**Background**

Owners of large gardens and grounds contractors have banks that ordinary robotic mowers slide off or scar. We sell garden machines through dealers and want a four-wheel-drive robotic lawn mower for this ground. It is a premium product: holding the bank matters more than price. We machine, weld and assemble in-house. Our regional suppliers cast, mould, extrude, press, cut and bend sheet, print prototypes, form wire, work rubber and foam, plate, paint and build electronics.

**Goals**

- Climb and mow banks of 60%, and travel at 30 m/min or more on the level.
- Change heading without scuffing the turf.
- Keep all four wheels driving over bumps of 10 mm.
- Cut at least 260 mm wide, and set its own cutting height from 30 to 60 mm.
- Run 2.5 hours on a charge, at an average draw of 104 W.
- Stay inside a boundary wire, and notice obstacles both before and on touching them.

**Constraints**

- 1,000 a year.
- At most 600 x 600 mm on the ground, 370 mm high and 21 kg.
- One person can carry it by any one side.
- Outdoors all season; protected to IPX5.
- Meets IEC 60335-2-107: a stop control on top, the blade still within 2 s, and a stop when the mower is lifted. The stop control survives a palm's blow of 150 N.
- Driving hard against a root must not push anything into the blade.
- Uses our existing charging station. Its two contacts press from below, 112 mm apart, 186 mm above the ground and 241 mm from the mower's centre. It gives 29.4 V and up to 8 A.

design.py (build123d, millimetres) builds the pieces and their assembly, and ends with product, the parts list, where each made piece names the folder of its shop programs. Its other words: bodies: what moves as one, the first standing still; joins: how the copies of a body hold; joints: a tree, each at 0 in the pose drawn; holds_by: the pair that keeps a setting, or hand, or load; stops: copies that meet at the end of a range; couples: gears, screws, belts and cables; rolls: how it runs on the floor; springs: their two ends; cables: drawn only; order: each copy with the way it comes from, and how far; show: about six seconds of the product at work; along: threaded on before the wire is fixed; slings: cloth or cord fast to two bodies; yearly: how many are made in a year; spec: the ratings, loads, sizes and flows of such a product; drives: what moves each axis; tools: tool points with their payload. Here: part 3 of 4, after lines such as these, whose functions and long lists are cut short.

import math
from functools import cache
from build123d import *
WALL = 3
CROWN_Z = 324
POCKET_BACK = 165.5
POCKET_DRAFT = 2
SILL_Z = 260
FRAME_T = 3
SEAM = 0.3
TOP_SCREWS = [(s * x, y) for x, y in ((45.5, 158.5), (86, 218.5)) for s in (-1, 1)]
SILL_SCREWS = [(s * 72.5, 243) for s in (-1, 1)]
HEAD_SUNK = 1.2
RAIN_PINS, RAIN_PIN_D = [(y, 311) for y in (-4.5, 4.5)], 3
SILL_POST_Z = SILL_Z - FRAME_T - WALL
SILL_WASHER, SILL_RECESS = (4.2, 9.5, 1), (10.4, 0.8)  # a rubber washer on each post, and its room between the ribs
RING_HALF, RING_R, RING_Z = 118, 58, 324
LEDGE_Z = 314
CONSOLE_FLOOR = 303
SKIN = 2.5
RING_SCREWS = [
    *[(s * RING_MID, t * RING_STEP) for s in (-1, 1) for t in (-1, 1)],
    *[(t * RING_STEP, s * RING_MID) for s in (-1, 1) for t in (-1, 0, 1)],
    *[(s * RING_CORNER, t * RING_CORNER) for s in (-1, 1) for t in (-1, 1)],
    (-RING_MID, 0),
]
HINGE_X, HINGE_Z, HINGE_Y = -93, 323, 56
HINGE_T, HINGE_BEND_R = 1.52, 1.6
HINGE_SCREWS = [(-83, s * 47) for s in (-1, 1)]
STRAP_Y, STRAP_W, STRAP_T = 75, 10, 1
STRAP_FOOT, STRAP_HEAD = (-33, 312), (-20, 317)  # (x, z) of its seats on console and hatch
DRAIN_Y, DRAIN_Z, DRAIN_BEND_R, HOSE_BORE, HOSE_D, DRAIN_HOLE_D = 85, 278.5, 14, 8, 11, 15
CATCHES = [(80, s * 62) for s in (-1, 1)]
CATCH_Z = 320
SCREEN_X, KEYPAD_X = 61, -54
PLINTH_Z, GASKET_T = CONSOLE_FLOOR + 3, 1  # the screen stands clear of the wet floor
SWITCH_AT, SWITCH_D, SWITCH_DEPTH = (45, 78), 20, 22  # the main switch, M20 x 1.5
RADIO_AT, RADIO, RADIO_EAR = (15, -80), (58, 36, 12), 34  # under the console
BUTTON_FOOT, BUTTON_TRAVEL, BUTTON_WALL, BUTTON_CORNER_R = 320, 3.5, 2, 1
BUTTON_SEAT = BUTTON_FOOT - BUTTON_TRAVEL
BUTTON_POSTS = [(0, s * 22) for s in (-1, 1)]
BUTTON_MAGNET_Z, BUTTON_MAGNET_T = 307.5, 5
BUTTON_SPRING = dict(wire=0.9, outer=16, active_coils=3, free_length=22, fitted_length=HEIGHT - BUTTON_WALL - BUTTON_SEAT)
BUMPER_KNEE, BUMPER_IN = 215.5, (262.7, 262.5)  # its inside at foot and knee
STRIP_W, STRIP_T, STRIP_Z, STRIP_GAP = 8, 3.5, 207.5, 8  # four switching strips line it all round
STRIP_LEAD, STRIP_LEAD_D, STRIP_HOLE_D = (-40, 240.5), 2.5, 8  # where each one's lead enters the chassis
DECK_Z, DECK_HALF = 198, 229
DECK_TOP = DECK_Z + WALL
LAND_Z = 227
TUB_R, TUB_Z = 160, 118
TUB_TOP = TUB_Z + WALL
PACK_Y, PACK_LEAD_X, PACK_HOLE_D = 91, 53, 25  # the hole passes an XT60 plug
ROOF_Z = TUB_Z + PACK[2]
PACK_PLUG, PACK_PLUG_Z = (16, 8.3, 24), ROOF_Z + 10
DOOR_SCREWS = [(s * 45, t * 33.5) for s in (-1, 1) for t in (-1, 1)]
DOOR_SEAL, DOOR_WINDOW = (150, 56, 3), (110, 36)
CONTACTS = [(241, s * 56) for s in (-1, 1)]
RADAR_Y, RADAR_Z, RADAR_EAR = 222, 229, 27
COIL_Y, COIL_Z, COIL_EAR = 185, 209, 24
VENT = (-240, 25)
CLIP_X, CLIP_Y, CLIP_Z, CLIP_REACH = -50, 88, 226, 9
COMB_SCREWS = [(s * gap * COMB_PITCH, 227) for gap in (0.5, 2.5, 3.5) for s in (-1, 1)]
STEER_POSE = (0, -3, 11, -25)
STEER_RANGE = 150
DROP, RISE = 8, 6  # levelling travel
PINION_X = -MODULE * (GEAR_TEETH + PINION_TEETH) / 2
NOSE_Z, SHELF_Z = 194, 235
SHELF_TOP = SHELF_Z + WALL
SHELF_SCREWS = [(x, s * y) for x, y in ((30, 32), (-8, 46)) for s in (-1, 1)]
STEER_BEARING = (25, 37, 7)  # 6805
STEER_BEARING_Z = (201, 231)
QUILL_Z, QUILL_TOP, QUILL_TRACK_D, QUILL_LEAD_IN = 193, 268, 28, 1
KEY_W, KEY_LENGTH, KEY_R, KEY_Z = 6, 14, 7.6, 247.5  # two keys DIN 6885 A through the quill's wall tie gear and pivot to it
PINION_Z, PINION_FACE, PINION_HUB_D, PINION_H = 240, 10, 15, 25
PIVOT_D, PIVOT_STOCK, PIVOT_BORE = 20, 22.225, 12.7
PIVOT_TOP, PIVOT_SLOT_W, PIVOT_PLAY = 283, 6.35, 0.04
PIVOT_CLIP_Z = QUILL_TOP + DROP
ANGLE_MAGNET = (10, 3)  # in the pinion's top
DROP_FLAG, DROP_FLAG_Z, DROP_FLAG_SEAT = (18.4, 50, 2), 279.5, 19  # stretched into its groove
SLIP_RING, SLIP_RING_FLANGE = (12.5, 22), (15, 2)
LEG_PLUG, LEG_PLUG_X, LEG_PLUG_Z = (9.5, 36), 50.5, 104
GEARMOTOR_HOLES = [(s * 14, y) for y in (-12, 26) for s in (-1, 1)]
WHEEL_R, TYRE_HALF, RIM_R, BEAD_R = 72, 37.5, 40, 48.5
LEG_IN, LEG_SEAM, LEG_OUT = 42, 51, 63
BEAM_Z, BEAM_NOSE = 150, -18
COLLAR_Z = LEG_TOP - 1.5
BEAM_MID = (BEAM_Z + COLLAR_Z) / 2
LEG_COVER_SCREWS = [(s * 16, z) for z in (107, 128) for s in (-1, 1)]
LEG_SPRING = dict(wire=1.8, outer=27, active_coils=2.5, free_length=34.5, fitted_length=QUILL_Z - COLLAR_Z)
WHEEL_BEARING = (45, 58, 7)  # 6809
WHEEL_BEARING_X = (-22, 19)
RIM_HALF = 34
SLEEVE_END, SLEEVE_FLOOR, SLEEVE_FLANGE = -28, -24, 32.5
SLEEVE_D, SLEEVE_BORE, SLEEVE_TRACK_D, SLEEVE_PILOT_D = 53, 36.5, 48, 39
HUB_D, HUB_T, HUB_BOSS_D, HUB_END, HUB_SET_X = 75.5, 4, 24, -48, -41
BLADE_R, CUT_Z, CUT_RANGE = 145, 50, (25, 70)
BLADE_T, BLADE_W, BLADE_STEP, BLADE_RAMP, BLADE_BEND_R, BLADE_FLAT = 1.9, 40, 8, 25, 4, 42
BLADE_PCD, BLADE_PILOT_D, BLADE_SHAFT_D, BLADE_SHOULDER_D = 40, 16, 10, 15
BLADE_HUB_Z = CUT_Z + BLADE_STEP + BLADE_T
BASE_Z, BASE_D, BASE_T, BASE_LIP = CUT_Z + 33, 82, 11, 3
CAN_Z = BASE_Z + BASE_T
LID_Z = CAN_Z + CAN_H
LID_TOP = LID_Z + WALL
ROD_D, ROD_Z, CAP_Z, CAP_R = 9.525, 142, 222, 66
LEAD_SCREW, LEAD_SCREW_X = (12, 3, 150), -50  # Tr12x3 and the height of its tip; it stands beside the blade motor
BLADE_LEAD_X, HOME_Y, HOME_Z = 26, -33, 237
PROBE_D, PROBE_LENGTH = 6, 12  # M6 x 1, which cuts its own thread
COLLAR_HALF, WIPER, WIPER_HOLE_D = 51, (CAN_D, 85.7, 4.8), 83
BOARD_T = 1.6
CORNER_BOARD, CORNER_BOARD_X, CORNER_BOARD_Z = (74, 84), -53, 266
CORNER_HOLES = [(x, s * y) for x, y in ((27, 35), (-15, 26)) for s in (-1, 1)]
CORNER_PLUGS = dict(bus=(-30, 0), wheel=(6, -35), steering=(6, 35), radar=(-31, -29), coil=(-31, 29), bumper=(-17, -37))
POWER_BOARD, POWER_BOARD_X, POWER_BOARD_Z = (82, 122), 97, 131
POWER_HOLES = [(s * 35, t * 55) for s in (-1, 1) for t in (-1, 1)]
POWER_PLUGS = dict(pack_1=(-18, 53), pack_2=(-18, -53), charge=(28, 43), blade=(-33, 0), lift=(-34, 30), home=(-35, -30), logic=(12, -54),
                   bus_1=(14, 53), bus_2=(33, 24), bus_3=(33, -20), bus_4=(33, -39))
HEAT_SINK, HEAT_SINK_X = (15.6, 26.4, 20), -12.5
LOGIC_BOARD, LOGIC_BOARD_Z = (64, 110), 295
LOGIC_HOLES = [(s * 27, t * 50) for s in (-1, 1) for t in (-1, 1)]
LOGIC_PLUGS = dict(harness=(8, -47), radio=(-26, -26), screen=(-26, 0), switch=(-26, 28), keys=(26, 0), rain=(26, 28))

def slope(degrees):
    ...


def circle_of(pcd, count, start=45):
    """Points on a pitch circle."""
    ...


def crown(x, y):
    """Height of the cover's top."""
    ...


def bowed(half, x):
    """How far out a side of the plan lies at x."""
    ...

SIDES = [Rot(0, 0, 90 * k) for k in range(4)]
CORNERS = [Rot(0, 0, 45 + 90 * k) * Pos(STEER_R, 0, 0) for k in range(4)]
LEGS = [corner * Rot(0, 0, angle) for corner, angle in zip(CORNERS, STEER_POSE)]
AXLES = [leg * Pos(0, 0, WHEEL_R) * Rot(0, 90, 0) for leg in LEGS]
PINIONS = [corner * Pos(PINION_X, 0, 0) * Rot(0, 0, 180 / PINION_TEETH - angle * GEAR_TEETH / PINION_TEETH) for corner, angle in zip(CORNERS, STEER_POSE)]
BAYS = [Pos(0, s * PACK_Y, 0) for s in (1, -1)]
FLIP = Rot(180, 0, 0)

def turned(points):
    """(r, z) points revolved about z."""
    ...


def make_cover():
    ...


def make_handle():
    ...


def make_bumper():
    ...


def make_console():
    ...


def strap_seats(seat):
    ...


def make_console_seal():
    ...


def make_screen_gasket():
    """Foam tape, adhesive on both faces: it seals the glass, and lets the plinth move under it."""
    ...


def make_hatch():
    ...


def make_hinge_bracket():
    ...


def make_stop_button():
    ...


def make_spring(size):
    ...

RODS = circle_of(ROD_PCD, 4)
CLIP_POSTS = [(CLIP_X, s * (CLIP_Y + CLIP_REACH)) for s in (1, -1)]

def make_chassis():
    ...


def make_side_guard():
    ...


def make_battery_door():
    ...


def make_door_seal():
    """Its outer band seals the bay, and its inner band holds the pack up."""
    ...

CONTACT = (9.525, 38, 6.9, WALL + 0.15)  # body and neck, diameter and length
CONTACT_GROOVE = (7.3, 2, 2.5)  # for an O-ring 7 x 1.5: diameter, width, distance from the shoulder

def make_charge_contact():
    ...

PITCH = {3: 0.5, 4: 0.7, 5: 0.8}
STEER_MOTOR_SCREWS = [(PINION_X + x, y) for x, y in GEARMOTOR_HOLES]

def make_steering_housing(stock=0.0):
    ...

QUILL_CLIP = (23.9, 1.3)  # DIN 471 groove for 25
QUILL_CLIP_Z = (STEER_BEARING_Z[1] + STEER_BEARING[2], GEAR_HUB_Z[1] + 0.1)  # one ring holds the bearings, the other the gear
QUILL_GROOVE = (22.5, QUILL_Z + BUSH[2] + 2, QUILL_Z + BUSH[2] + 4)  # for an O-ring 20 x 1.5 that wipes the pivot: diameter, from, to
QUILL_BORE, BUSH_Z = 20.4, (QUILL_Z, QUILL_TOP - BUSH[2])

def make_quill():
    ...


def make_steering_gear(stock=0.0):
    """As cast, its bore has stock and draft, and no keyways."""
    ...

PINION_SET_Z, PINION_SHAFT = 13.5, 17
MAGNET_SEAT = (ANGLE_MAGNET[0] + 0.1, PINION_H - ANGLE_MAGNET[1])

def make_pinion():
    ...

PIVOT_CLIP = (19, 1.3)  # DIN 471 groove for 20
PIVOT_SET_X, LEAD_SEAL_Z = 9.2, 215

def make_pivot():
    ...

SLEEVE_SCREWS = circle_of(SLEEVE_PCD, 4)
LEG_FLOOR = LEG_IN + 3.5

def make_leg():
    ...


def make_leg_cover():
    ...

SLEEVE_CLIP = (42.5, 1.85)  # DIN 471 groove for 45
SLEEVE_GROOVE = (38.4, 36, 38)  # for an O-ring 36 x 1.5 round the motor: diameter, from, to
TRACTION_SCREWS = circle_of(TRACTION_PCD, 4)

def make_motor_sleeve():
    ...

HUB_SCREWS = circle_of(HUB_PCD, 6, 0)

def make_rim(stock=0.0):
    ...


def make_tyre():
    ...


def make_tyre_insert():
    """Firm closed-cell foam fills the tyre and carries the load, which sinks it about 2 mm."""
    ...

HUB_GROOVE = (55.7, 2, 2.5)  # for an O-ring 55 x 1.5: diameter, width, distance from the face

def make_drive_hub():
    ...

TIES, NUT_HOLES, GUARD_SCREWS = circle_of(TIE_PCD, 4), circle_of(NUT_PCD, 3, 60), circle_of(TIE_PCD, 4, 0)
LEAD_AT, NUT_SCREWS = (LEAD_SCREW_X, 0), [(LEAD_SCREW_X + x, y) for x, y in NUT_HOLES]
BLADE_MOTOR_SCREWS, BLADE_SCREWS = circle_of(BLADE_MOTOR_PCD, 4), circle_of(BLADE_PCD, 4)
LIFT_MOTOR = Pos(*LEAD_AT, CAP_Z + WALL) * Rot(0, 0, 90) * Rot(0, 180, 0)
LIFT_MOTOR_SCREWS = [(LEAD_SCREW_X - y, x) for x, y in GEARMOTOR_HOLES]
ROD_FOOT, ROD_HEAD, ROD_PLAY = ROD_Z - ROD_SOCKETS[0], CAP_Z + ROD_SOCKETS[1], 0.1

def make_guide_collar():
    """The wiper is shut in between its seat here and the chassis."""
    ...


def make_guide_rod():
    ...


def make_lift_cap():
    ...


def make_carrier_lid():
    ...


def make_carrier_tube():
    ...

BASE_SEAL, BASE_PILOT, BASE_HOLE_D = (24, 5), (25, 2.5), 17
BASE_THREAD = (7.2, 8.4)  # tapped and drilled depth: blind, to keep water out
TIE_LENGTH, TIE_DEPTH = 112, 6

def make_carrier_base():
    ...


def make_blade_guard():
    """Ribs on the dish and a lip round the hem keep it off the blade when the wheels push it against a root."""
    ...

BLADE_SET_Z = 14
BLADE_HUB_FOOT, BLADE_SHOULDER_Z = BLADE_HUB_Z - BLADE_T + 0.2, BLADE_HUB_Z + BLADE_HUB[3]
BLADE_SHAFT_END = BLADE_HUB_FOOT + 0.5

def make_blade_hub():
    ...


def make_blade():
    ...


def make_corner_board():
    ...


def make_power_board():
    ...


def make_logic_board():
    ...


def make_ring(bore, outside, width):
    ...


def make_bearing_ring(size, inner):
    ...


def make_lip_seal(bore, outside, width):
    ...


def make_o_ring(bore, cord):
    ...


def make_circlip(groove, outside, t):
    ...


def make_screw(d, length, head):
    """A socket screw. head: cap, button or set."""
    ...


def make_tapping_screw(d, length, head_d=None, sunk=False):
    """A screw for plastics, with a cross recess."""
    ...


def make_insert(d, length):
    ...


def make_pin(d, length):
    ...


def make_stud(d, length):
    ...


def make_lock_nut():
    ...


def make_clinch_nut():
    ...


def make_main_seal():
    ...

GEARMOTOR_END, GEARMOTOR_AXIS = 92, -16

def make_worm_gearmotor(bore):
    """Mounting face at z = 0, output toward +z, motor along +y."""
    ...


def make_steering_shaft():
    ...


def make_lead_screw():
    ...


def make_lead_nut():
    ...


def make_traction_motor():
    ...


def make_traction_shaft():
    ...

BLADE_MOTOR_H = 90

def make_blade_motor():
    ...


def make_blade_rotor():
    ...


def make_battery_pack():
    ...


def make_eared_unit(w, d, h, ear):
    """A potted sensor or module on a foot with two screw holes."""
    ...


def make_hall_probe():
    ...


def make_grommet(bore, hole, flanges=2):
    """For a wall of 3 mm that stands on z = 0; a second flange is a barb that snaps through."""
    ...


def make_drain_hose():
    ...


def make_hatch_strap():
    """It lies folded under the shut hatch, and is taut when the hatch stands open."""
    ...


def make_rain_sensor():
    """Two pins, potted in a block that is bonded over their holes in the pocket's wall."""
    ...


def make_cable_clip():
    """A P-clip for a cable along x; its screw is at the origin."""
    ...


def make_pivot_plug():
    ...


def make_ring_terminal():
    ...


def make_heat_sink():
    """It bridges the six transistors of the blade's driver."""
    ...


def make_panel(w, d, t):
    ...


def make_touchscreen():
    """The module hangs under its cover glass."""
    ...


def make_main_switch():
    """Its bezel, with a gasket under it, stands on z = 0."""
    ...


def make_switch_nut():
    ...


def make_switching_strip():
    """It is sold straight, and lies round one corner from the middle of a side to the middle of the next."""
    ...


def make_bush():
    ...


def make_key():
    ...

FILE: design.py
def make_slip_ring():
    """Its flange stands on z = 0."""
    (d, length), (flange_d, flange) = SLIP_RING, SLIP_RING_FLANGE
    return turned([(0, -length), (d / 2 - 0.5, -length), (d / 2, 0.5 - length), (d / 2, 0), (flange_d / 2, 0), (flange_d / 2, flange), (0, flange)])


# ---------------------------------------------------------------- assembly
def over(places, points, z, turn=Location()):
    """Every point at height z, in each of the places."""
    return [place * Pos(*p, z) * turn for place in places for p in points]


ONCE, MIDDLE = [Location()], [(0, 0)]
TO_X, TO_Y = Rot(0, 90, 0), Rot(-90, 0, 0)
LOGIC = Pos(0, 0, LOGIC_BOARD_Z) * Rot(0, 180, 0)
POWER = Pos(POWER_BOARD_X, 0, POWER_BOARD_Z)
RADIO_PLACE = Pos(*RADIO_AT, LOGIC_BOARD_Z) * FLIP
KEYS = [place * Rot(0, 0, turn) * Pos(KEY_R, 0, KEY_Z) for place in LEGS for turn in (0, 180)]
DRIVERS = over(CORNERS, [(CORNER_BOARD_X, 0)], CORNER_BOARD_Z)
CONTACT_TOP = LAND_Z - WALL + CONTACT[3]
DRAIN = Pos(0, POCKET_BACK - WALL - SEAM + (CROWN_Z - DRAIN_Z) * slope(POCKET_DRAFT), DRAIN_Z) * TO_Y

if __name__ == "__main__":
    handle, side_guard, door, door_seal = make_handle(), make_side_guard(), make_battery_door(), make_door_seal()
    housing, quill, gear, pinion, pivot = make_steering_housing(), make_quill(), make_steering_gear(), make_pinion(), make_pivot()
    leg, leg_cover, sleeve, rim, tyre, hub = make_leg(), make_leg_cover(), make_motor_sleeve(), make_rim(), make_tyre(), make_drive_hub()
    leg_spring, rod, contact, corner_board = make_spring(LEG_SPRING), make_guide_rod(), make_charge_contact(), make_corner_board()
    steering_motor, steering_shaft, traction_motor, traction_shaft = make_worm_gearmotor(8), make_steering_shaft(), make_traction_motor(), make_traction_shaft()
    steer_inner, steer_outer = (make_bearing_ring(STEER_BEARING, inner) for inner in (True, False))
    wheel_inner, wheel_outer = (make_bearing_ring(WHEEL_BEARING, inner) for inner in (True, False))
    quill_seal, wheel_seal = make_lip_seal(QUILL_TRACK_D, STEER_BEARING[1], 5), make_lip_seal(SLEEVE_TRACK_D, WHEEL_BEARING[1], 4)
    quill_clip, pivot_clip, sleeve_clip = make_circlip(QUILL_CLIP[0], 28.7, 1.14), make_circlip(PIVOT_CLIP[0], 23, 1.14), make_circlip(SLEEVE_CLIP[0], 50.6, 1.69)
    nose_ring, hub_ring, quill_ring, motor_ring, contact_ring = (make_o_ring(*size) for size in ((43, 2.5), (55, 1.5), (20, 1.5), (36, 1.5), (7, 1.5)))
    bush, key, slip_ring, leg_plug, tyre_insert = make_bush(), make_key(), make_slip_ring(), make_ring(0, *LEG_PLUG), make_tyre_insert()
    sill_washer, strip, strip_grommet = make_ring(*SILL_WASHER), make_switching_strip(), make_grommet(STRIP_LEAD_D, STRIP_HOLE_D)
    bonded_3, bonded_4, bonded_5 = make_ring(3.6, 7.5, 1), make_ring(4.5, 7, 1), make_ring(5.7, 10, 1)
    angle_magnet, drop_flag, magnet = make_ring(0, *ANGLE_MAGNET), make_ring(*DROP_FLAG), make_ring(0, 8, 2)
    pack, plug, terminal = make_battery_pack(), make_pivot_plug(), make_ring_terminal()
    pack_bush, pack_plug, lead_seal = make_grommet(20, PACK_HOLE_D, 1), make_panel(*PACK_PLUG), make_ring(4.5, PIVOT_BORE + 1.5, 8)
    radar, coil = make_eared_unit(44, 10, 21, RADAR_EAR), make_eared_unit(38, 16, 16, COIL_EAR)
    insert_4, insert_5, clinch, lock_nut, tie_rod = make_insert(4, 8), make_insert(5, 8), make_clinch_nut(), make_lock_nut(), make_stud(4, TIE_LENGTH)
    hinge_pin, strap, clip = make_pin(2, 10), make_hatch_strap(), make_cable_clip()
    button_3x8, button_4x8, button_4x10, button_4x12, button_5x10 = (make_screw(*size, "button") for size in ((3, 8), (4, 8), (4, 10), (4, 12), (5, 10)))
    cap_3x10, cap_4x8, cap_4x18, cap_5x12, cap_5x30 = (make_screw(*size, "cap") for size in ((3, 10), (4, 8), (4, 18), (5, 12), (5, 30)))
    set_4x4, set_5x8 = make_screw(4, 4, "set"), make_screw(5, 8, "set")
    tapping_9, tapping_13, tapping_35 = make_tapping_screw(2.9, 9.5), make_tapping_screw(2.9, 13), make_tapping_screw(3.5, 13)
    ring_screw, button_screw = make_tapping_screw(2.5, 16, 4.7, True), make_tapping_screw(3, 8, 9)
    ears = lambda ear, y: [(s * ear, y) for s in (-1, 1)]

    assembly = Compound(children=[
        Pos() * make_chassis(),  # Chassis-1
        Pos() * make_cover(),  # Cover-1
        Pos() * make_bumper(),  # Bumper-1
        Pos() * make_main_seal(),  # Main seal-1
        *[side * handle for side in SIDES],  # Handle
        *[side * Pos(*p, crown(*p) - HEAD_SUNK) * button_4x10 for side in SIDES for p in TOP_SCREWS],  # Handle screw

        *[side * Pos(*p, crown(*p) - FRAME_T - 0.2) * insert_4 for side in SIDES for p in TOP_SCREWS],  # Cover insert
        *[at * button_4x12 for at in over(SIDES, SILL_SCREWS, SILL_Z - HEAD_SUNK)],  # Sill screw
        *[at * insert_4 for at in over(SIDES, SILL_SCREWS, SILL_POST_Z - SILL_RECESS[1])],  # Sill insert
        *[at * sill_washer for at in over(SIDES, SILL_SCREWS, SILL_POST_Z - SILL_RECESS[1])],  # Sill washer
        Pos() * make_rain_sensor(),  # Rain sensor-1
        Pos(*VENT, LAND_Z) * make_ring(0, 12.7, 0.3),  # Vent-1
        Pos() * make_drain_hose(),  # Drain hose-1
        Pos(0, DRAIN_Y, DRAIN_Z + DRAIN_BEND_R + 1) * make_ring(HOSE_D - 0.3, HOSE_D + 1, 5),  # Hose clip-1
        DRAIN * make_grommet(HOSE_D - 0.3, DRAIN_HOLE_D),  # Drain grommet-1
        Pos() * make_console(),  # Console-1
        Pos(0, 0, LEDGE_Z) * make_console_seal(),  # Console seal-1
        *[at * ring_screw for at in over(ONCE, RING_SCREWS, RING_Z - 0.05)],  # Ring screw
        Pos(SCREEN_X, 0, PLINTH_Z) * make_screen_gasket(),  # Screen gasket-1
        Pos(SCREEN_X, 0, PLINTH_Z + GASKET_T) * make_touchscreen(),  # Touchscreen-1
        Pos(*SWITCH_AT, CONSOLE_FLOOR) * make_main_switch(),  # Main switch-1
        Pos(*SWITCH_AT, CONSOLE_FLOOR - SKIN) * FLIP * make_switch_nut(),  # Switch nut-1
        Pos(KEYPAD_X, 0, CONSOLE_FLOOR) * make_panel(30, 80, 0.8),  # Keypad-1
        LOGIC * make_logic_board(),  # Logic board-1
        *[at * tapping_9 for at in over([LOGIC], LOGIC_HOLES, BOARD_T)],  # Logic screw
        Pos() * make_hatch(),  # Hatch-1
        Pos(0, 0, CONSOLE_FLOOR) * make_hinge_bracket(),  # Hinge bracket-1
        *[at * clinch for at in over(ONCE, HINGE_SCREWS, CONSOLE_FLOOR + HINGE_T)],  # Clinch nut
        *[at * bonded_3 for at in over(ONCE, HINGE_SCREWS, CONSOLE_FLOOR - SKIN, FLIP)],  # Hinge screw seal
        *[at * button_3x8 for at in over(ONCE, HINGE_SCREWS, CONSOLE_FLOOR - SKIN - 1, FLIP)],  # Hinge screw
        *[Pos(0, s * STRAP_Y) * strap for s in (-1, 1)],  # Hatch strap
        *[at * tapping_9 for at in over(ONCE, strap_seats(STRAP_FOOT), STRAP_FOOT[1] + STRAP_T)],  # Strap foot screw
        *[at * tapping_9 for at in over(ONCE, strap_seats(STRAP_HEAD), STRAP_HEAD[1] - STRAP_T, FLIP)],  # Strap head screw
        *[Pos(HINGE_X, s * (HINGE_Y + 2) - 5, HINGE_Z) * TO_Y * hinge_pin for s in (-1, 1)],  # Hinge pin
        *[at * magnet for z in (CATCH_Z - 2.2, CATCH_Z + 0.2) for at in over(ONCE, CATCHES, z)],  # Catch magnet
        Pos() * make_stop_button(),  # Stop button-1
        Pos(0, 0, BUTTON_SEAT) * make_spring(BUTTON_SPRING),  # Button spring-1
        Pos(0, 0, BUTTON_MAGNET_Z + 0.2) * make_ring(0, 8, BUTTON_MAGNET_T),  # Stop magnet-1
        *[at * button_screw for at in over(ONCE, BUTTON_POSTS, BUTTON_SEAT - BUTTON_WALL, FLIP)],  # Button screw
        *[side * side_guard for side in SIDES],  # Side guard
        *[at * tapping_35 for at in over(SIDES, COMB_SCREWS, DECK_Z - WALL, FLIP)],  # Side guard screw
        *[at * pack for at in over(BAYS, MIDDLE, TUB_Z)],  # Battery pack
        *[at * pack_bush for at in over(BAYS, [(PACK_LEAD_X, 0)], ROOF_Z)],  # Pack bush
        *[at * pack_plug for at in over(BAYS, [(PACK_LEAD_X, 0)], PACK_PLUG_Z)],  # Pack plug
        *[Pos(*p, CLIP_Z) * Rot(0, 0, turn) * clip for p, turn in zip(CLIP_POSTS, (0, 180))],  # Cable clip
        *[at * tapping_9 for at in over(ONCE, CLIP_POSTS, CLIP_Z + 2.4)],  # Clip screw
        *[place * door for place in BAYS],  # Battery door
        *[at * door_seal for at in over(BAYS, MIDDLE, TUB_Z + 1 - DOOR_SEAL[2])],  # Door seal
        *[at * insert_4 for at in over(BAYS, DOOR_SCREWS, TUB_Z, FLIP)],  # Door insert
        *[at * button_4x12 for at in over(BAYS, DOOR_SCREWS, TUB_Z + 1 - DOOR_SEAL[2] - SKIN, FLIP)],  # Door screw
        *[at * contact for at in over(ONCE, CONTACTS, LAND_Z - WALL)],  # Charge contact
        *[at * contact_ring for at in over(ONCE, CONTACTS, LAND_Z - WALL - CONTACT_GROOVE[2] - CONTACT_GROOVE[1] / 2)],  # Contact O-ring
        *[at * terminal for at in over(ONCE, CONTACTS, CONTACT_TOP)],  # Ring terminal
        *[at * cap_4x8 for at in over(ONCE, CONTACTS, CONTACT_TOP + 0.8)],  # Contact screw
        *[at * radar for at in over(SIDES, [(0, RADAR_Y)], RADAR_Z)],  # Radar
        *[at * tapping_9 for at in over(SIDES, ears(RADAR_EAR, RADAR_Y), RADAR_Z + 2)],  # Radar screw
        *[at * coil for at in over(SIDES, [(0, COIL_Y)], COIL_Z)],  # Wire coil
        *[at * tapping_9 for at in over(SIDES, ears(COIL_EAR, COIL_Y), COIL_Z + 2)],  # Coil screw
        *[side * strip for side in SIDES],  # Switching strip
        *[at * strip_grommet for at in over(SIDES, [STRIP_LEAD], LAND_Z - WALL)],  # Strip grommet
        RADIO_PLACE * make_eared_unit(*RADIO, RADIO_EAR),  # Radio module-1
        *[at * tapping_9 for at in over([RADIO_PLACE], ears(RADIO_EAR, 0), 2)],  # Radio screw
        POWER * make_power_board(),  # Power board-1
        POWER * Pos(HEAT_SINK_X, 0, BOARD_T) * make_heat_sink(),  # Heat sink-1
        *[at * tapping_9 for at in over([POWER], POWER_HOLES, BOARD_T)],  # Power screw
        *[corner * housing for corner in CORNERS],  # Steering housing
        *[at * nose_ring for at in over(CORNERS, MIDDLE, DECK_TOP + 4)],  # Housing O-ring
        *[at * insert_5 for at in over(CORNERS, SHELF_SCREWS, SHELF_Z)],  # Housing insert
        *[at * cap_5x12 for at in over(CORNERS, SHELF_SCREWS, SHELF_TOP)],  # Housing screw
        *[corner * Pos(0, 0, z) * steer_outer for corner in CORNERS for z in STEER_BEARING_Z],  # Steering bearing outer
        *[place * Pos(0, 0, z) * steer_inner for place in LEGS for z in STEER_BEARING_Z],  # Steering bearing inner
        *[at * quill_seal for at in over(CORNERS, MIDDLE, STEER_BEARING_Z[0] - 1, FLIP)],  # Quill seal
        *[place * quill for place in LEGS],  # Quill
        *[at * quill_ring for at in over(LEGS, MIDDLE, sum(QUILL_GROOVE[1:]) / 2)],  # Quill O-ring
        *[place * Pos(0, 0, z) * bush for place in LEGS for z in BUSH_Z],  # Quill bush
        *[place * Pos(0, 0, z) * quill_clip for place in LEGS for z in QUILL_CLIP_Z],  # Quill circlip
        *[at * key for at in KEYS],  # Steering key
        *[place * gear for place in LEGS],  # Steering gear
        *[at * angle_magnet for at in over(PINIONS, MIDDLE, PINION_Z + MAGNET_SEAT[1])],  # Angle magnet
        *[at * steering_motor for at in over(CORNERS, [(PINION_X, 0)], SHELF_Z)],  # Steering motor
        *[at * steering_shaft for at in over(PINIONS, MIDDLE, SHELF_Z)],  # Steering motor shaft
        *[at * button_3x8 for at in over(CORNERS, STEER_MOTOR_SCREWS, SHELF_TOP)],  # Steering motor screw
        *[at * pinion for at in over(PINIONS, MIDDLE, PINION_Z)],  # Pinion
        *[at * set_4x4 for at in over(PINIONS, [(PINION_HUB_D / 2, 0)], PINION_Z + PINION_SET_Z, TO_X)],  # Pinion set screw
        *[at * corner_board for at in DRIVERS],  # Corner board
        *[at * tapping_9 for at in over(DRIVERS, CORNER_HOLES, BOARD_T)],  # Corner screw
        *[place * pivot for place in LEGS],  # Pivot
        *[at * pivot_clip for at in over(LEGS, MIDDLE, PIVOT_CLIP_Z)],  # Pivot circlip
        *[at * drop_flag for at in over(LEGS, MIDDLE, DROP_FLAG_Z)],  # Drop flag
        *[at * lead_seal for at in over(LEGS, MIDDLE, LEAD_SEAL_Z)],  # Lead seal
        *[at * slip_ring for at in over(LEGS, MIDDLE, PIVOT_TOP)],  # Slip ring
        *[at * leg_plug for at in over(LEGS, [(LEG_PLUG_X, 0)], LEG_PLUG_Z)],  # Leg plug
        *[at * plug for at in over(LEGS, MIDDLE, BEAM_Z)],  # Pivot plug
        *[at * set_5x8 for at in over(LEGS, [(-PIVOT_SET_X - 8, 0)], BEAM_MID, Rot(0, -90, 0))],  # Pivot set screw
        *[at * leg_spring for at in over(LEGS, MIDDLE, COLLAR_Z)],  # Leg spring
        *[place * leg for place in LEGS],  # Leg
        *[place * leg_cover for place in LEGS],  # Leg cover
        *[place * Pos(LEG_IN, y, z) * Rot(0, -90, 0) * tapping_13 for place in LEGS for y, z in LEG_COVER_SCREWS],  # Leg cover screw
        *[axle * sleeve for axle in AXLES],  # Motor sleeve
        *[at * motor_ring for at in over(AXLES, MIDDLE, sum(SLEEVE_GROOVE[1:]) / 2)],  # Motor O-ring
        *[at * cap_3x10 for at in over(AXLES, SLEEVE_SCREWS, LEG_FLOOR)],  # Sleeve screw
        *[axle * traction_motor for axle in AXLES],  # Traction motor
        *[axle * traction_shaft for axle in AXLES],  # Traction motor shaft
        *[at * button_3x8 for at in over(AXLES, TRACTION_SCREWS, SLEEVE_END, FLIP)],  # Traction motor screw
        *[axle * Pos(0, 0, x) * wheel_inner for axle in AXLES for x in WHEEL_BEARING_X],  # Wheel bearing inner
        *[axle * Pos(0, 0, x) * wheel_outer for axle in AXLES for x in WHEEL_BEARING_X],  # Wheel bearing outer
        *[at * wheel_seal for at in over(AXLES, MIDDLE, SLEEVE_FLANGE - 5)],  # Wheel seal
        *[at * sleeve_clip for at in over(AXLES, MIDDLE, WHEEL_BEARING_X[0], FLIP)],  # Sleeve circlip
        *[axle * rim for axle in AXLES],  # Rim
        *[axle * tyre for axle in AXLES],  # Tyre
        *[axle * tyre_insert for axle in AXLES],  # Tyre insert
        *[axle * hub for axle in AXLES],  # Drive hub
        *[at * hub_ring for at in over(AXLES, MIDDLE, HUB_GROOVE[2] + HUB_GROOVE[1] / 2 - RIM_HALF)],  # Hub O-ring
        *[at * tapping_13 for at in over(AXLES, HUB_SCREWS, -RIM_HALF - HUB_T, FLIP)],  # Hub screw
        *[at * set_5x8 for at in over(AXLES, [(0, 11.5)], HUB_SET_X, TO_Y)],  # Hub set screw
        *[at * set_5x8 for at in over(AXLES, [(12, 0)], HUB_SET_X, TO_X)],  # Hub cross screw
        Pos() * make_guide_collar(),  # Guide collar-1
        Pos(0, 0, TUB_TOP + 0.75) * make_o_ring(93, 2),  # Collar O-ring-1
        Pos(0, 0, TUB_TOP + WIPER[2]) * FLIP * make_lip_seal(*WIPER),  # Wiper-1
        *[at * rod for at in over(ONCE, RODS, ROD_FOOT)],  # Guide rod
        *[at * bonded_5 for at in over(ONCE, RODS, TUB_Z, FLIP)],  # Rod bolt seal
        *[at * cap_5x30 for at in over(ONCE, RODS, TUB_Z - 1, FLIP)],  # Rod bolt
        Pos() * make_lift_cap(),  # Lift cap-1
        *[at * cap_5x12 for at in over(ONCE, RODS, ROD_HEAD + WALL)],  # Cap screw
        LIFT_MOTOR * make_worm_gearmotor(LEAD_SCREW[0]),  # Lift motor-1
        LIFT_MOTOR * make_lead_screw(),  # Lead screw-1
        *[at * button_3x8 for at in over(ONCE, LIFT_MOTOR_SCREWS, CAP_Z, FLIP)],  # Lift motor screw
        Pos(0, HOME_Y, HOME_Z) * make_hall_probe(),  # Home probe-1
        Pos(0, HOME_Y, LID_TOP) * magnet,  # Home magnet-1
        Pos(*LEAD_AT, LID_TOP) * make_lead_nut(),  # Lead nut-1
        *[at * tapping_13 for at in over(ONCE, NUT_SCREWS, LID_TOP + 3)],  # Nut screw
        Pos() * make_carrier_lid(),  # Carrier lid-1
        Pos(BLADE_LEAD_X, 0, LID_Z) * make_grommet(6, 10),  # Lid grommet-1
        Pos(0, 0, CAN_Z) * make_carrier_tube(),  # Carrier tube-1
        Pos(0, 0, BASE_Z) * make_carrier_base(),  # Carrier base-1
        *[at * tie_rod for at in over(ONCE, TIES, CAN_Z - TIE_DEPTH + TIE_LENGTH)],  # Tie rod
        *[at * lock_nut for at in over(ONCE, TIES, LID_TOP)],  # Tie nut
        Pos(0, 0, BASE_Z + BASE_SEAL[1]) * FLIP * make_lip_seal(BLADE_SHOULDER_D, *BASE_SEAL),  # Blade seal-1
        Pos(0, 0, CAN_Z) * make_blade_motor(),  # Blade motor-1
        Pos(0, 0, CAN_Z) * make_blade_rotor(),  # Blade rotor-1
        *[at * bonded_4 for at in over(ONCE, BLADE_MOTOR_SCREWS, BASE_Z, FLIP)],  # Motor screw seal
        *[at * cap_4x18 for at in over(ONCE, BLADE_MOTOR_SCREWS, BASE_Z - 1, FLIP)],  # Blade motor screw
        Pos() * make_blade_guard(),  # Blade guard-1
        *[at * button_4x8 for at in over(ONCE, GUARD_SCREWS, BASE_Z - WALL, FLIP)],  # Blade guard screw
        Pos(0, 0, BLADE_HUB_Z) * make_blade_hub(),  # Blade hub-1
        Pos(BLADE_SHAFT_D / 2 + 7.5, 0, BLADE_HUB_Z + BLADE_SET_Z) * TO_X * set_5x8,  # Blade set screw-1
        Pos(0, 0, BLADE_HUB_FOOT - 1.2) * make_ring(5.3, 15, 1.2),  # Shaft washer-1
        Pos(0, 0, BLADE_HUB_FOOT - 1.2) * FLIP * button_5x10,  # Shaft screw-1
        Pos(0, 0, CUT_Z) * make_blade(),  # Blade-1
        *[at * button_5x10 for at in over(ONCE, BLADE_SCREWS, CUT_Z + BLADE_STEP, FLIP)],  # Blade screw
    ])


# ---------------------------------------------------------------- product
UP, DOWN = [0, 0, 1], [0, 0, -1]
FOUR = range(4)


def point(place, *p):
    return [round(v, 3) for v in (place * Pos(*p)).position]


def way(place, *v):
    return [round(c, 5) for c in ((place * Pos(*v)).position - place.position).normalized()]


def of(name, k=0, n=1):
    """The n copies that belong to corner, side or bay k."""
    return [f"{name}-{k * n + i + 1}" for i in range(n)]


def each(k, *names):
    """Corner k's copies of several pieces; (name, n) where it has n."""
    return [copy for name in names for copy in (of(name, k) if isinstance(name, str) else of(name[0], k, name[1]))]


def joined(copies, host, how):
    return [[copy, host, how] for copy in copies]


def put(copies, source=None, travel=30):
    copies = [copies] if isinstance(copies, str) else copies
    return {"put": copies, "from": source, "travel": travel} if source else {"put": copies}


def made(name, material, finish, **more):
    return {name: {"folder": name.lower().replace(" ", "_"), "material": material, "finish": finish, **more}}


def bought(what, *names, **more):
    return {name: {"bought": what, **more} for name in names}


def threads(d, places, length, male=False, pitch=None):
    """Threads that run down from each of the places."""
    return [{"male": male, "d": d, "pitch": pitch or PITCH[d], "from": point(at, 0, 0, 0), "to": point(at, 0, 0, -length)} for at in places]


PLUG_H = 10


def plug_end(board_place, plugs, name):
    """Where a lead comes down into its plug."""
    return "frame", point(board_place, *plugs[name], BOARD_T + PLUG_H), way(board_place, 0, 0, -1)


def plug_start(*plug):
    body, at, down = plug_end(*plug)
    return body, at, [-v for v in down]


def via(place, *stops, body="frame"):
    return [(body, point(place, *p), way(place, *v)) for p, v in stops]


def cable(d, colour, *stops):
    return {"d": d, "finish": colour + " rubber", "through": [list(stop) for stop in stops]}


def corner_cables(k):
    corner, leg, board_place, side, here = CORNERS[k], LEGS[k], DRIVERS[k], SIDES[k], Location()
    left = DRIVERS[(k + 1) % 4]
    s = 1 if k < 2 else -1
    trunk = {
        0: via(here, ((100, 70, 210), (-0.2, 0.3, 1))),
        1: via(here, ((130, 24, 185), UP), ((112, 52, 222), (-0.6, 1, 0.3)), ((62, 75, 229), (-1, 0.2, 0)), ((CLIP_X, CLIP_Y, CLIP_Z + 4.2), (-1, 0, 0))),
        2: via(here, ((128, -22, 185), UP), ((75, -74, 228), (-1, -0.2, 0)), ((CLIP_X, -CLIP_Y, CLIP_Z + 4.2), (-1, 0, 0))),
        3: via(here, ((112, -68, 215), (-0.4, -0.5, 1))),
    }[k]
    (x, y), in_leg = STRIP_LEAD, f"leg {k + 1}"
    return [
        cable(6, "black", plug_start(POWER, POWER_PLUGS, f"bus_{k + 1}"), *trunk, *via(corner, ((-125, 0, 278), UP), ((-104, 0, 299), (1, 0, 0))), plug_end(board_place, CORNER_PLUGS, "bus")),
        # The wheel's lead: from the motor to the plug in the leg, on to the slip ring, and from that to the board
        cable(4.5, "black", *via(leg, ((LEG_PLUG_X - 1, 0, WHEEL_R + 16.5), UP), ((LEG_PLUG_X, 0, LEG_PLUG_Z), UP), body=in_leg)),
        cable(4.5, "black", *via(leg, ((LEG_PLUG_X, 0, LEG_PLUG_Z + LEG_PLUG[1]), UP), ((LEG_PLUG_X, 0, 147.5), UP), ((36.5, 0, 161.5), (-1, 0, 0)), ((11.5, 0, 158.8), (-1, 0, 0)), ((-3, 0, 173.5), UP),
                                 ((0, 0, LEAD_SEAL_Z), UP), ((0, 0, PIVOT_TOP - SLIP_RING[1]), UP), body=in_leg)),
        cable(4.5, "black", *via(leg, ((0, 0, PIVOT_TOP + SLIP_RING_FLANGE[1]), UP), body=in_leg), *via(corner, ((-23.5, -17.5, 307), (-47, -35, 0))), plug_end(board_place, CORNER_PLUGS, "wheel")),
        cable(4.2, "grey", *via(corner, ((PINION_X, 87, SHELF_Z + GEARMOTOR_AXIS + 12.5), UP), ((PINION_X, 74, 245), (0, -1, 0)), ((-45, 61, 259), UP), ((-45, 61, 278), UP), ((-46, 48, 291), (0, -1, 0))), plug_end(board_place, CORNER_PLUGS, "steering")),
        cable(2.5, "grey", *via(side, ((-10, RADAR_Y - 5, 240), (0, -1, 0)), ((-40, 170, 240), (-1, -1, 0)), ((-70, 140, 274), UP), ((-82, 138, 289), (-1, -0.2, 0))), plug_end(left, CORNER_PLUGS, "radar")),
        cable(STRIP_LEAD_D, "blue", *via(side, ((x, bowed(BUMPER_IN[1] - STRIP_T, x), STRIP_Z), (0, -1, 0)), ((x, y + 10, STRIP_Z), (0, -1, 0)), ((x, y, STRIP_Z + 10), UP), ((x, y, LAND_Z + 2), UP), ((x - 1, y - 11, 240), (-0.2, -1, 0)),
                                         ((-60, 175, 242), (-0.5, -1, 0)), ((-75, 152, 274), UP), ((-87, 151.5, 289), (-1, 0, 0))), plug_end(left, CORNER_PLUGS, "bumper")),
        cable(2.5, "yellow", *via(side, ((10, COIL_Y - 8, 217), (0, -1, 0)), ((48, 148, 232), (1, -0.4, 0.6)), ((70, 140, 274), UP), ((82, 138, 289), (1, -0.2, 0))), plug_end(board_place, CORNER_PLUGS, "coil")),
    ]


SERVICE_LOOP = ((-8, -112), 30, 261, 10)  # middle, radius, height and pitch of the harness's coil


def service_loop():
    """A turn and a half of spare harness: the cover can be stood beside the mower with its one plug still in."""
    (x, y), r, top, pitch = SERVICE_LOOP
    quarters = circle_of(2 * r, 4, 180) * 2
    return [((x + dx, y + dy, top - k * pitch / 4), (-dy, dx, -pitch / (2 * math.pi))) for k, (dx, dy) in enumerate(quarters[:7])]


def central_cables():
    here = Location()
    power, logic = (lambda name: plug_end(POWER, POWER_PLUGS, name)), (lambda name: plug_end(LOGIC, LOGIC_PLUGS, name))
    both = ((1, 1), (2, -1))
    return [
        # Each pack has a short tail, and the lead beyond its plug has a loop, so that the plug follows the pack down out of the bay
        *(cable(5.5, "red", *via(here, *(((PACK_LEAD_X, s * PACK_Y, z), UP) for z in (ROOF_Z, PACK_PLUG_Z)))) for _, s in both),
        *(cable(5.5, "red", *via(here, ((PACK_LEAD_X, s * PACK_Y, PACK_PLUG_Z + PACK_PLUG[2]), UP), ((68, s * 74, 247), (30, -s * 34, 0)), ((83, s * 57, 226), DOWN), ((79, s * 53, 170), DOWN)), power(f"pack_{n}")) for n, s in both),
        *(cable(3, colour, *via(here, ((CONTACTS[0][0] - 16.5, s * CONTACTS[1][1], CONTACT_TOP + 2.5), (-1, 0, 0)), ((165, 35 + s * 18, 232), (-1, 0.2 - s * 0.3, 0)), ((125, 43 + s * 2.5, 195), DOWN)), power("charge")) for colour, s in (("red", 1), ("black", -1))),
        cable(6, "black", *via(here, ((BLADE_LEAD_X - 0.5, 0, CAN_Z + BLADE_MOTOR_H), UP), ((BLADE_LEAD_X, 0, 235), UP), body="carrier"),
              *via(here, ((57, 0, 266), (1, 0, 0)), ((88, 0, 235), DOWN), ((76, 0, 185), (-0.4, 0, -1))), power("blade")),
        cable(4.2, "grey", *via(here, ((LEAD_SCREW_X - GEARMOTOR_END + 5, 12.5, CAP_Z + WALL - GEARMOTOR_AXIS), (0, 1, 0)), ((-102, 48, 243), (1, 0, 0)), ((45, 48, 243), (1, 0, 0)), ((76, 36, 208), DOWN)), power("lift")),
        cable(2.5, "blue", *via(here, ((0, HOME_Y, HOME_Z + 2), UP), ((12, HOME_Y, 251), (1, 0, 0)), ((50, -34, 246), (1, 0, -0.3)), ((74, -34, 210), DOWN)), power("home")),
        cable(6, "grey", plug_start(LOGIC, LOGIC_PLUGS, "harness"), *via(here, ((-20, -66, 262), (-12, -19, 0)), *service_loop(), ((22, -82, 246), (0, 1, 0)), ((52, -52, 256), (1, 0, 0.1)), ((76, -52, 256), (1, 0, -0.2)), ((109, -54, 215), DOWN)), power("logic")),
        cable(3, "grey", *via(here, ((26, -68, LOGIC_BOARD_Z - RADIO[2]), DOWN), ((26, -47, 263), (0, 1, 0))), logic("radio")),
        cable(4, "red", *via(here, ((*SWITCH_AT, CONSOLE_FLOOR - SWITCH_DEPTH), DOWN), ((35.5, 53, 257), (-19, -50, 0))), logic("switch")),
        cable(2, "white", *via(here, ((48, 0, PLINTH_Z + GASKET_T - 4), DOWN), ((48, 0, 284), DOWN), ((37, 0, 273), (-1, 0, 0))), logic("screen")),
        cable(1, "white", *via(here, ((KEYPAD_X, 0, CONSOLE_FLOOR), DOWN), ((KEYPAD_X, 0, 284), DOWN), ((-40, 0, 270), (1, 0, 0))), logic("keys")),
        cable(2.5, "blue", *via(here, ((12.9 - POCKET_BACK, 0, RAIN_PINS[0][1] - 1), (1, 0, 0)), ((-125, 8, 294), (1, 0.3, -0.5)), ((-42, 28, 269), (1, 0, 0))), logic("rain")),
    ]


def corner_joints(k):
    n, at = k + 1, point(CORNERS[k], 0, 0, SHELF_Z)
    return [
        {"name": f"steer {n}", "type": "hinge", "on": "frame", "moves": f"quill {n}", "at": at, "axis": UP, "range": [-STEER_RANGE - STEER_POSE[k], STEER_RANGE - STEER_POSE[k]]},
        {"name": f"pinion {n}", "type": "hinge", "on": "frame", "moves": f"pinion {n}", "at": point(PINIONS[k], 0, 0, SHELF_Z), "axis": UP},
        {"name": f"level {n}", "type": "slide", "on": f"quill {n}", "moves": f"leg {n}", "at": at, "axis": UP, "range": [-DROP, RISE], "lifted": True},
        {"name": f"wheel {n}", "type": "hinge", "on": f"leg {n}", "moves": f"wheel {n}", "at": point(AXLES[k], 0, 0, 0), "axis": way(AXLES[k], 0, 0, 1)},
    ]


def corner_bodies(k):
    return {
        f"quill {k + 1}": each(k, "Quill", "Quill O-ring", ("Quill bush", 2), ("Quill circlip", 2), ("Steering key", 2), "Steering gear", ("Steering bearing inner", 2)),
        f"pinion {k + 1}": each(k, "Pinion", "Pinion set screw", "Angle magnet", "Steering motor shaft"),
        f"leg {k + 1}": each(k, "Leg", "Leg cover", ("Leg cover screw", 4), "Pivot", "Pivot circlip", "Drop flag", "Lead seal", "Slip ring", "Leg plug", "Pivot plug", "Pivot set screw", "Leg spring", "Motor sleeve", "Motor O-ring",
                             ("Sleeve screw", 4), "Traction motor", ("Traction motor screw", 4), ("Wheel bearing inner", 2), "Sleeve circlip"),
        f"wheel {k + 1}": each(k, "Rim", "Tyre", "Tyre insert", "Drive hub", "Hub O-ring", ("Hub screw", 6), "Hub set screw", "Hub cross screw", "Traction motor shaft", ("Wheel bearing outer", 2), "Wheel seal"),
    }


def corner_joins(k):
    one = lambda name: of(name, k)[0]
    return [
        *joined(each(k, ("Steering bearing outer", 2), "Quill seal"), one("Steering housing"), "press"),
        *joined(each(k, ("Steering bearing inner", 2), ("Quill bush", 2), ("Steering key", 2)), one("Quill"), "press"),
        [one("Angle magnet"), one("Pinion"), "glue"], [one("Slip ring"), one("Pivot"), "glue"],
        *joined(each(k, "Leg", "Pivot plug", "Lead seal"), one("Pivot"), "press"),
        *joined(each(k, ("Wheel bearing outer", 2), "Wheel seal"), one("Rim"), "press"), [one("Tyre"), one("Rim"), "glue"],
        [one("Switching strip"), "Bumper-1", "glue"], [one("Strip grommet"), "Chassis-1", "press"],
    ]

def corner_groups(k):
    """A steering module and a leg with its wheel are built aside. The slip ring comes with both its plugs on: the slim one drops through pivot and beam, and the flat one passes the quill."""
    n, outward, inward = k + 1, way(LEGS[k], 1, 0, 0), way(LEGS[k], -1, 0, 0)
    mine = lambda *names: each(k, *names)
    bearing = lambda name, i: [f"{name} bearing {ring}-{2 * k + i}" for ring in ("outer", "inner")]
    bushes, clips, keys = (mine((name, 2)) for name in ("Quill bush", "Quill circlip", "Steering key"))
    return [
        # The quill's foot stands on the anvil for both its bearings: the lower one goes on first and enters the housing by its outer ring, and the seal follows last
        {"group": f"quill {n}", "steps": [put(mine("Quill")), put(mine("Quill O-ring"), DOWN, 18), put(bushes[0], DOWN, 15), put(bushes[1], UP, 15), put(bearing("Steering", 1), UP, 70)]},
        {"group": f"pivot {n}", "steps": [put(mine("Pivot")), put(mine("Lead seal"), UP, 75), put(mine("Slip ring"), UP)]},
        {"group": f"module {n}", "steps": [
            put(mine("Steering housing")), put(f"@quill {n}", DOWN, 85), put(bearing("Steering", 2), UP, 40), put(mine("Quill seal"), DOWN),
            put(clips[0], UP, 35), put(keys[0], outward, 6), put(keys[1], inward, 6), put(mine("Steering motor", "Steering motor shaft"), DOWN, 50),
            put(mine(("Steering motor screw", 4)), UP), put(mine("Pinion"), UP), put(mine("Pinion set screw"), way(PINIONS[k], 1, 0, 0), 6),
            put(mine("Angle magnet"), UP), put(mine("Steering gear"), UP, 35), put(clips[1], UP)]},
        {"group": f"tyre {n}", "steps": [put(mine("Tyre")), put(mine("Tyre insert"), inward, 80)]},
        {"group": f"wheel {n}", "steps": [
            put(mine("Rim")), put(bearing("Wheel", 1), inward), put(bearing("Wheel", 2), outward), put(mine("Wheel seal"), outward), put(f"@tyre {n}", inward, 80)]},
        {"group": f"hub {n}", "steps": [put(mine("Drive hub")), put(mine("Hub O-ring"), outward, 12)]},
        {"group": f"leg {n}", "steps": [
            put(mine("Motor sleeve")), put(mine("Motor O-ring"), outward, 12), put(mine("Traction motor", "Traction motor shaft"), outward, 95), put(mine(("Traction motor screw", 4)), inward),
            put(mine("Leg"), outward, 80), put(mine(("Sleeve screw", 4)), outward), put(f"@pivot {n}", UP), put(mine("Pivot set screw"), inward), put(mine("Pivot plug"), DOWN, 8),
            put(mine("Leg plug"), outward), put(mine("Leg cover"), outward), put(mine(("Leg cover screw", 4)), inward), put(f"@wheel {n}", inward, 80), put(mine("Sleeve circlip"), inward),
            put(f"@hub {n}", inward), put(mine(("Hub screw", 6)), inward), put(mine("Hub set screw"), way(AXLES[k], 0, 1, 0), 12), put(mine("Hub cross screw"), way(AXLES[k], 1, 0, 0), 12),
            put(mine("Leg spring"), UP, 120)]},
    ]


def heading(angle):
    """Steering angles that set all four wheels to roll toward a heading, each by the shorter way."""
    return {f"steer {k + 1}": (angle - 45 - 90 * k) % 180 - 90 - STEER_POSE[k] for k in FOUR}


MOWING_WAY = 135


def mowing(distance):
    axle = lambda k: 45 + 90 * k + STEER_POSE[k] + heading(MOWING_WAY)[f"steer {k + 1}"]
    return {"roll": distance, **{f"wheel {k + 1}": round(math.degrees(distance / WHEEL_R) * math.sin(math.radians(axle(k) - MOWING_WAY))) for k in (1, 3)}}


BLACK, MATT = "#141414 plastic", "#262626 plastic"
STEEL = dict(finish="stainless steel")
STAINLESS = dict(material="stainless steel 304", **STEEL)
CLIP = dict(flexible=True, material="spring steel", finish="blackened steel")
RUBBER = dict(finish="black rubber", material="rubber NBR")
SCREWED_FACE = over(ONCE, GEARMOTOR_HOLES, 0)
STEERING_UNIT = "worm gear motor 24 V 15 W, 50:1, 60 rpm, 1 N m, 8 mm flatted shaft"
TRACTION_UNIT = "brushless planetary gear motor 36 mm, 24 V 30 W, 64:1, 77 rpm, 3 N m, Hall sensors, potted rear end"
LIFT_UNIT = "worm gear motor 24 V 8 W, 30:1, 60 rpm, 0.4 N m, with pulse encoder and Tr12x3 output screw"
BLADE_UNIT = "brushless motor 57 x 90 mm, 24 V 130 W, 7 A, 2800 rpm, 0.45 N m, Hall sensors, two sealed bearings, 15 mm shaft stepped to 10"
MAGNET = dict(finish="nickel", material="neodymium")

product = {
    "name": "Four-wheel-drive robot lawn mower",
    "yearly": 1000,
    "pieces": {
        **made("Chassis", "PP-GF30", "#303030 plastic"), **made("Cover", "ASA", BLACK), **made("Handle", "PA6-GF30", MATT), **made("Bumper", "rubber EPDM", "#2a2a2a rubber"),
        **made("Console", "ASA", "#b4b4b4 plastic"), **made("Console seal", "foam", "black foam"), **made("Screen gasket", "foam", "black foam"),
        **made("Hatch", "ASA", MATT), **made("Hinge bracket", "stainless steel 304", "stainless steel"),
        **made("Stop button", "PC", "#e0102a plastic"), **made("Button spring", "stainless steel 304", "stainless steel"),
        **made("Side guard", "PP-GF30", MATT), **made("Battery door", "PA6-GF30", MATT), **made("Door seal", "foam", "black foam"),
        **made("Charge contact", "stainless steel 303", "stainless steel"),
        **made("Steering housing", "PA6-GF30", MATT), **made("Quill", "stainless steel 303", "stainless steel"), **made("Steering gear", "zinc", "zinc"),
        **made("Pinion", "stainless steel 303", "stainless steel"),  # not magnetic, as it carries the angle magnet
        **made("Pivot", "stainless steel 304", "stainless steel"), **made("Leg spring", "stainless steel 304", "stainless steel"),
        **made("Leg", "aluminium A380", "#222222 paint"), **made("Leg cover", "ASA", "#2c2c2c plastic"), **made("Motor sleeve", "aluminium 6061-T6", "black anodised aluminium"),
        **made("Rim", "PA6-GF30", "#0f4a3c plastic"), **made("Tyre", "rubber NR", "#1c1c1c rubber"), **made("Tyre insert", "foam", "grey foam"),
        **made("Drive hub", "aluminium 6061-T6", "black anodised aluminium"),
        **made("Guide collar", "acetal (POM)", "white plastic"), **made("Guide rod", "stainless steel 303", "stainless steel"), **made("Lift cap", "PA6-GF30", MATT),
        **made("Carrier lid", "PA6-GF30", MATT), **made("Carrier tube", "aluminium 6061-T6", "aluminium"),
        **made("Carrier base", "aluminium 6061-T6", "aluminium", threads=threads(4, over(ONCE, TIES, BASE_T) + over(ONCE, GUARD_SCREWS, 0, FLIP), BASE_THREAD[0])),
        **made("Blade guard", "PP-GF30", MATT), **made("Blade hub", "aluminium 6061-T6", "aluminium"), **made("Blade", "stainless steel 420", "stainless steel"),
        **made("Power board", "FR4", "green"), **made("Logic board", "FR4", "green"), **made("Corner board", "FR4", "green"),
        **bought(STEERING_UNIT, "Steering motor", finish="zinc steel", grams=310, threads=threads(3, SCREWED_FACE, 7)),
        **bought(STEERING_UNIT, "Steering motor shaft", grams=17, **STEEL),
        **bought(TRACTION_UNIT, "Traction motor", finish="blackened steel", grams=370, threads=threads(3, over(ONCE, TRACTION_SCREWS, SLEEVE_FLOOR, FLIP), 6)),
        **bought(TRACTION_UNIT, "Traction motor shaft", grams=15, **STEEL),
        **bought(LIFT_UNIT, "Lift motor", finish="zinc steel", grams=280, threads=threads(3, SCREWED_FACE, 7)),
        **bought(LIFT_UNIT, "Lead screw", grams=78, threads=threads(LEAD_SCREW[0], [Pos(0, 0, CAP_Z + WALL - LEAD_SCREW[2])], 72, True, LEAD_SCREW[1]), **STEEL),
        **bought("flange nut Tr12x3", "Lead nut", finish="brass", material="brass", grams=26, threads=threads(LEAD_SCREW[0], [Pos(0, 0, 3)], 19, False, LEAD_SCREW[1])),
        **bought(BLADE_UNIT, "Blade motor", finish="blackened steel", grams=800, threads=threads(4, over(ONCE, BLADE_MOTOR_SCREWS, 0, FLIP), 7)),
        **bought(BLADE_UNIT, "Blade rotor", grams=380, threads=threads(5, [Pos(0, 0, BLADE_SHAFT_END - CAN_Z) * FLIP], 12), **STEEL),
        **bought("lithium-ion battery pack 25.9 V 7 Ah, 7S2P, with protection board and thermistor", "Battery pack", finish="#1f5fbf plastic", grams=760),
        **bought("finned heat sink 16 x 26 x 20 with thermal pad", "Heat sink", finish="aluminium", material="aluminium 6063-T6"),
        **bought("colour touchscreen 3.2 inch with cover glass, 5 V 0.6 W", "Touchscreen", finish="#10202c plastic", material="glass", grams=45),
        **bought("round rocker switch M20, IP67, with gasket, 30 V DC 6 A", "Main switch", finish="black plastic", material="PA6", grams=9, threads=threads(SWITCH_D, ONCE, 10, True, 1.5)),
        **bought("nylon lock nut M20 x 1.5", "Switch nut", finish="black plastic", material="PA6", threads=threads(SWITCH_D, [Pos(0, 0, 4)], 4, False, 1.5)),
        **bought("switching strip 8 x 3.5 in EPDM, 480 long, normally open, with 8k2 end resistor and side lead", "Switching strip", finish="black rubber", material="rubber EPDM"),
        **bought("capsule slip ring 12.5 mm, 12 ways of 2 A, with leads and plugs", "Slip ring", finish="black plastic", grams=9),
        **bought("sealed in-line plug and socket, 8 ways, 9.5 mm", "Leg plug", finish="black plastic", grams=5),
        **bought("PTFE-lined plain bush ISO 3547, 20 x 22 x 10, bronze-backed", "Quill bush", finish="bronze", material="phosphor bronze"),
        **bought("parallel key DIN 6885 A, 6 x 6 x 14", "Steering key", finish="steel", material="steel C45"),
        **bought("self-adhesive membrane keypad, start, home and pause", "Keypad", finish="#505050 plastic", material="PET", grams=3),
        **bought("potted radar sensor 24 GHz, 5 V 0.4 W", "Radar", finish="black plastic", grams=16),
        **bought("potted boundary wire coil on ferrite", "Wire coil", finish="black plastic", grams=18),
        **bought("potted linear Hall probe M6 x 1, 5 V, open-drain PWM output", "Home probe", finish="nickel", grams=3, threads=threads(PROBE_D, ONCE, PROBE_LENGTH, True, -1)),
        **bought("satellite, cellular and Bluetooth module with antennas, 5 V 2 W", "Radio module", finish="#d8d8d8 plastic", grams=45),
        **bought("sealed ball bearing 6805-2RS, 25 x 37 x 7", "Steering bearing inner", "Steering bearing outer", finish="steel", grams=11),
        **bought("sealed ball bearing 6809-2RS, 45 x 58 x 7", "Wheel bearing inner", "Wheel bearing outer", finish="steel", grams=20),
        **bought("lip seal 28 x 37 x 5", "Quill seal", **RUBBER), **bought("lip seal 48 x 58 x 4", "Wheel seal", **RUBBER),
        **bought("lip seal 15 x 24 x 5", "Blade seal", **RUBBER), **bought("lip seal 76.2 x 85.7 x 4.8, wiping", "Wiper", **RUBBER),
        **bought("ORING 43x2.5", "Housing O-ring"), **bought("ORING 55x1.5", "Hub O-ring"), **bought("ORING 93x2", "Collar O-ring"), **bought("ORING 20x1.5", "Quill O-ring"),
        **bought("ORING 36x1.5", "Motor O-ring"), **bought("ORING 7x1.5", "Contact O-ring"), **bought("EPDM washer 4.2 x 9.5 x 1", "Sill washer", finish="black rubber", material="rubber EPDM"),
        **bought("bonded sealing washer M3", "Hinge screw seal", **STAINLESS), **bought("bonded sealing washer M4", "Motor screw seal", **STAINLESS),
        **bought("bonded sealing washer M5", "Rod bolt seal", **STAINLESS),
        **bought("endless EPDM cord seal, 4 mm, 30 Shore A", "Main seal", finish="black rubber", material="rubber EPDM"),
        **bought("cable grommet 6 x 10", "Lid grommet", **RUBBER), **bought("cable grommet 2.5 x 8", "Strip grommet", **RUBBER),
        **bought("cable grommet 10.7 x 15", "Drain grommet", **RUBBER), **bought("rubber cable bush 20 x 25", "Pack bush", **RUBBER),
        **bought("rubber blanking plug 12.7", "Pivot plug", **RUBBER), **bought("slit rubber cable seal for a 4.5 lead in a 12.7 bore", "Lead seal", **RUBBER),
        **bought("silicone elbow hose, 8 bore", "Drain hose", finish="black rubber", material="silicone"),
        **bought("spring band hose clip 11", "Hose clip", flexible=True, material="spring steel", finish="zinc steel"),
        **bought("weldable membrane vent 12.7", "Vent", finish="white plastic", material="PP"),
        **bought("white silicone washer 18.4 x 50 x 2", "Drop flag", finish="white rubber", material="silicone"),
        **bought("polyester webbing strap 10 x 1 with two holes", "Hatch strap", finish="black fabric", material="fabric"),
        **bought("nylon P-clip for a 6 mm cable", "Cable clip", finish="black plastic", material="PA6"),
        **bought("XT60 plug and socket, 30 A", "Pack plug", finish="yellow plastic", material="PA6", grams=7),
        **bought("potted rain sensor with two stainless pins", "Rain sensor", grams=4, **STEEL),
        **bought("spiral retaining ring for a DIN 471 groove, shaft 25", "Quill circlip", **CLIP),
        **bought("spiral retaining ring for a DIN 471 groove, shaft 20", "Pivot circlip", **CLIP),
        **bought("spiral retaining ring for a DIN 471 groove, shaft 45", "Sleeve circlip", **CLIP),
        **bought("disc magnet 10 x 3, magnetised across", "Angle magnet", grams=1.8, **MAGNET),
        **bought("MAGNET 8x2", "Catch magnet", "Home magnet"), **bought("MAGNET 8x5", "Stop magnet"),
        **bought("crimp ring terminal M4", "Ring terminal", finish="tin", material="copper"),
        **bought("grooved pin ISO 8740, 2 x 10", "Hinge pin", **STAINLESS),
        **bought("INSERT M4x8", "Cover insert", "Sill insert", "Door insert"), **bought("INSERT M5x8", "Housing insert"),
        # The clinch nuts are of hardened stainless, the kind for stainless sheet
        **bought("CLINCH M3", "Clinch nut", material="stainless steel 420", **STEEL),
        # Every screw in a metal thread has a locking patch, which its name leaves out
        **bought("ISO7380 M3x8", "Hinge screw", "Steering motor screw", "Traction motor screw", "Lift motor screw", **STEEL),
        **bought("ISO7380 M4x8", "Blade guard screw", **STEEL), **bought("ISO7380 M4x10", "Handle screw", **STEEL), **bought("ISO7380 M4x12", "Sill screw", "Door screw", **STEEL),
        **bought("ISO7380 M5x10", "Blade screw", "Shaft screw", **STEEL), **bought("wide washer ISO 7093 M5", "Shaft washer", **STAINLESS),
        **bought("ISO4762 M3x10", "Sleeve screw", **STEEL), **bought("ISO4762 M4x8", "Contact screw", **STEEL), **bought("ISO4762 M4x18", "Blade motor screw", **STEEL),
        **bought("ISO4762 M5x12", "Housing screw", "Cap screw", **STEEL), **bought("ISO4762 M5x30", "Rod bolt", **STEEL),
        **bought("ISO4026 M4x4", "Pinion set screw"), **bought("ISO4026 M5x8", "Hub set screw", "Hub cross screw", "Pivot set screw", "Blade set screw", **STEEL),
        **bought(f"ROD M4x{TIE_LENGTH}", "Tie rod", **STEEL), **bought("ISO10511 M4", "Tie nut", **STEEL),
        **bought("TAPPING 2.9x9.5", "Logic screw", "Power screw", "Corner screw", "Radar screw", "Coil screw", "Radio screw", "Clip screw"),
        **bought("TAPPING 2.9x9.5", "Strap foot screw", "Strap head screw", **STEEL),
        **bought("TAPPING 2.9x13", "Leg cover screw", "Hub screw", "Nut screw", **STEEL), **bought("TAPPING 3.5x13", "Side guard screw", **STEEL),
        **bought("countersunk screw for plastics 2.5 x 16", "Ring screw", finish="#b4b4b4 paint", material="stainless steel 304", threads=threads(2.5, [Pos(0, 0, -1.2)], 14.8, True, -1.1)),
        **bought("washer-head screw for plastics 3 x 8", "Button screw", threads=threads(3, ONCE, 8, True, -1.3), **STAINLESS),
    },
    "bodies": {
        "frame": ["Chassis-1"],
        **{name: copies for k in FOUR for name, copies in corner_bodies(k).items()},
        "lift screw": ["Lead screw-1"],
        "carrier": each(0, "Carrier lid", "Carrier tube", "Carrier base", ("Tie rod", 4), ("Tie nut", 4), "Lead nut", ("Nut screw", 3), "Home magnet", "Blade motor", "Blade seal",
                        "Lid grommet", ("Motor screw seal", 4), ("Blade motor screw", 4), "Blade guard", ("Blade guard screw", 4)),
        "blade": each(0, "Blade", "Blade hub", "Blade rotor", "Blade set screw", "Shaft washer", "Shaft screw", ("Blade screw", 4)),
        "hatch": ["Hatch-1", *of("Hinge pin", 0, 2), *of("Catch magnet", 1, 2), *of("Strap head screw", 0, 2), "Button spring-1"],
        "button": ["Stop button-1", "Stop magnet-1", *of("Button screw", 0, 2)],
    },
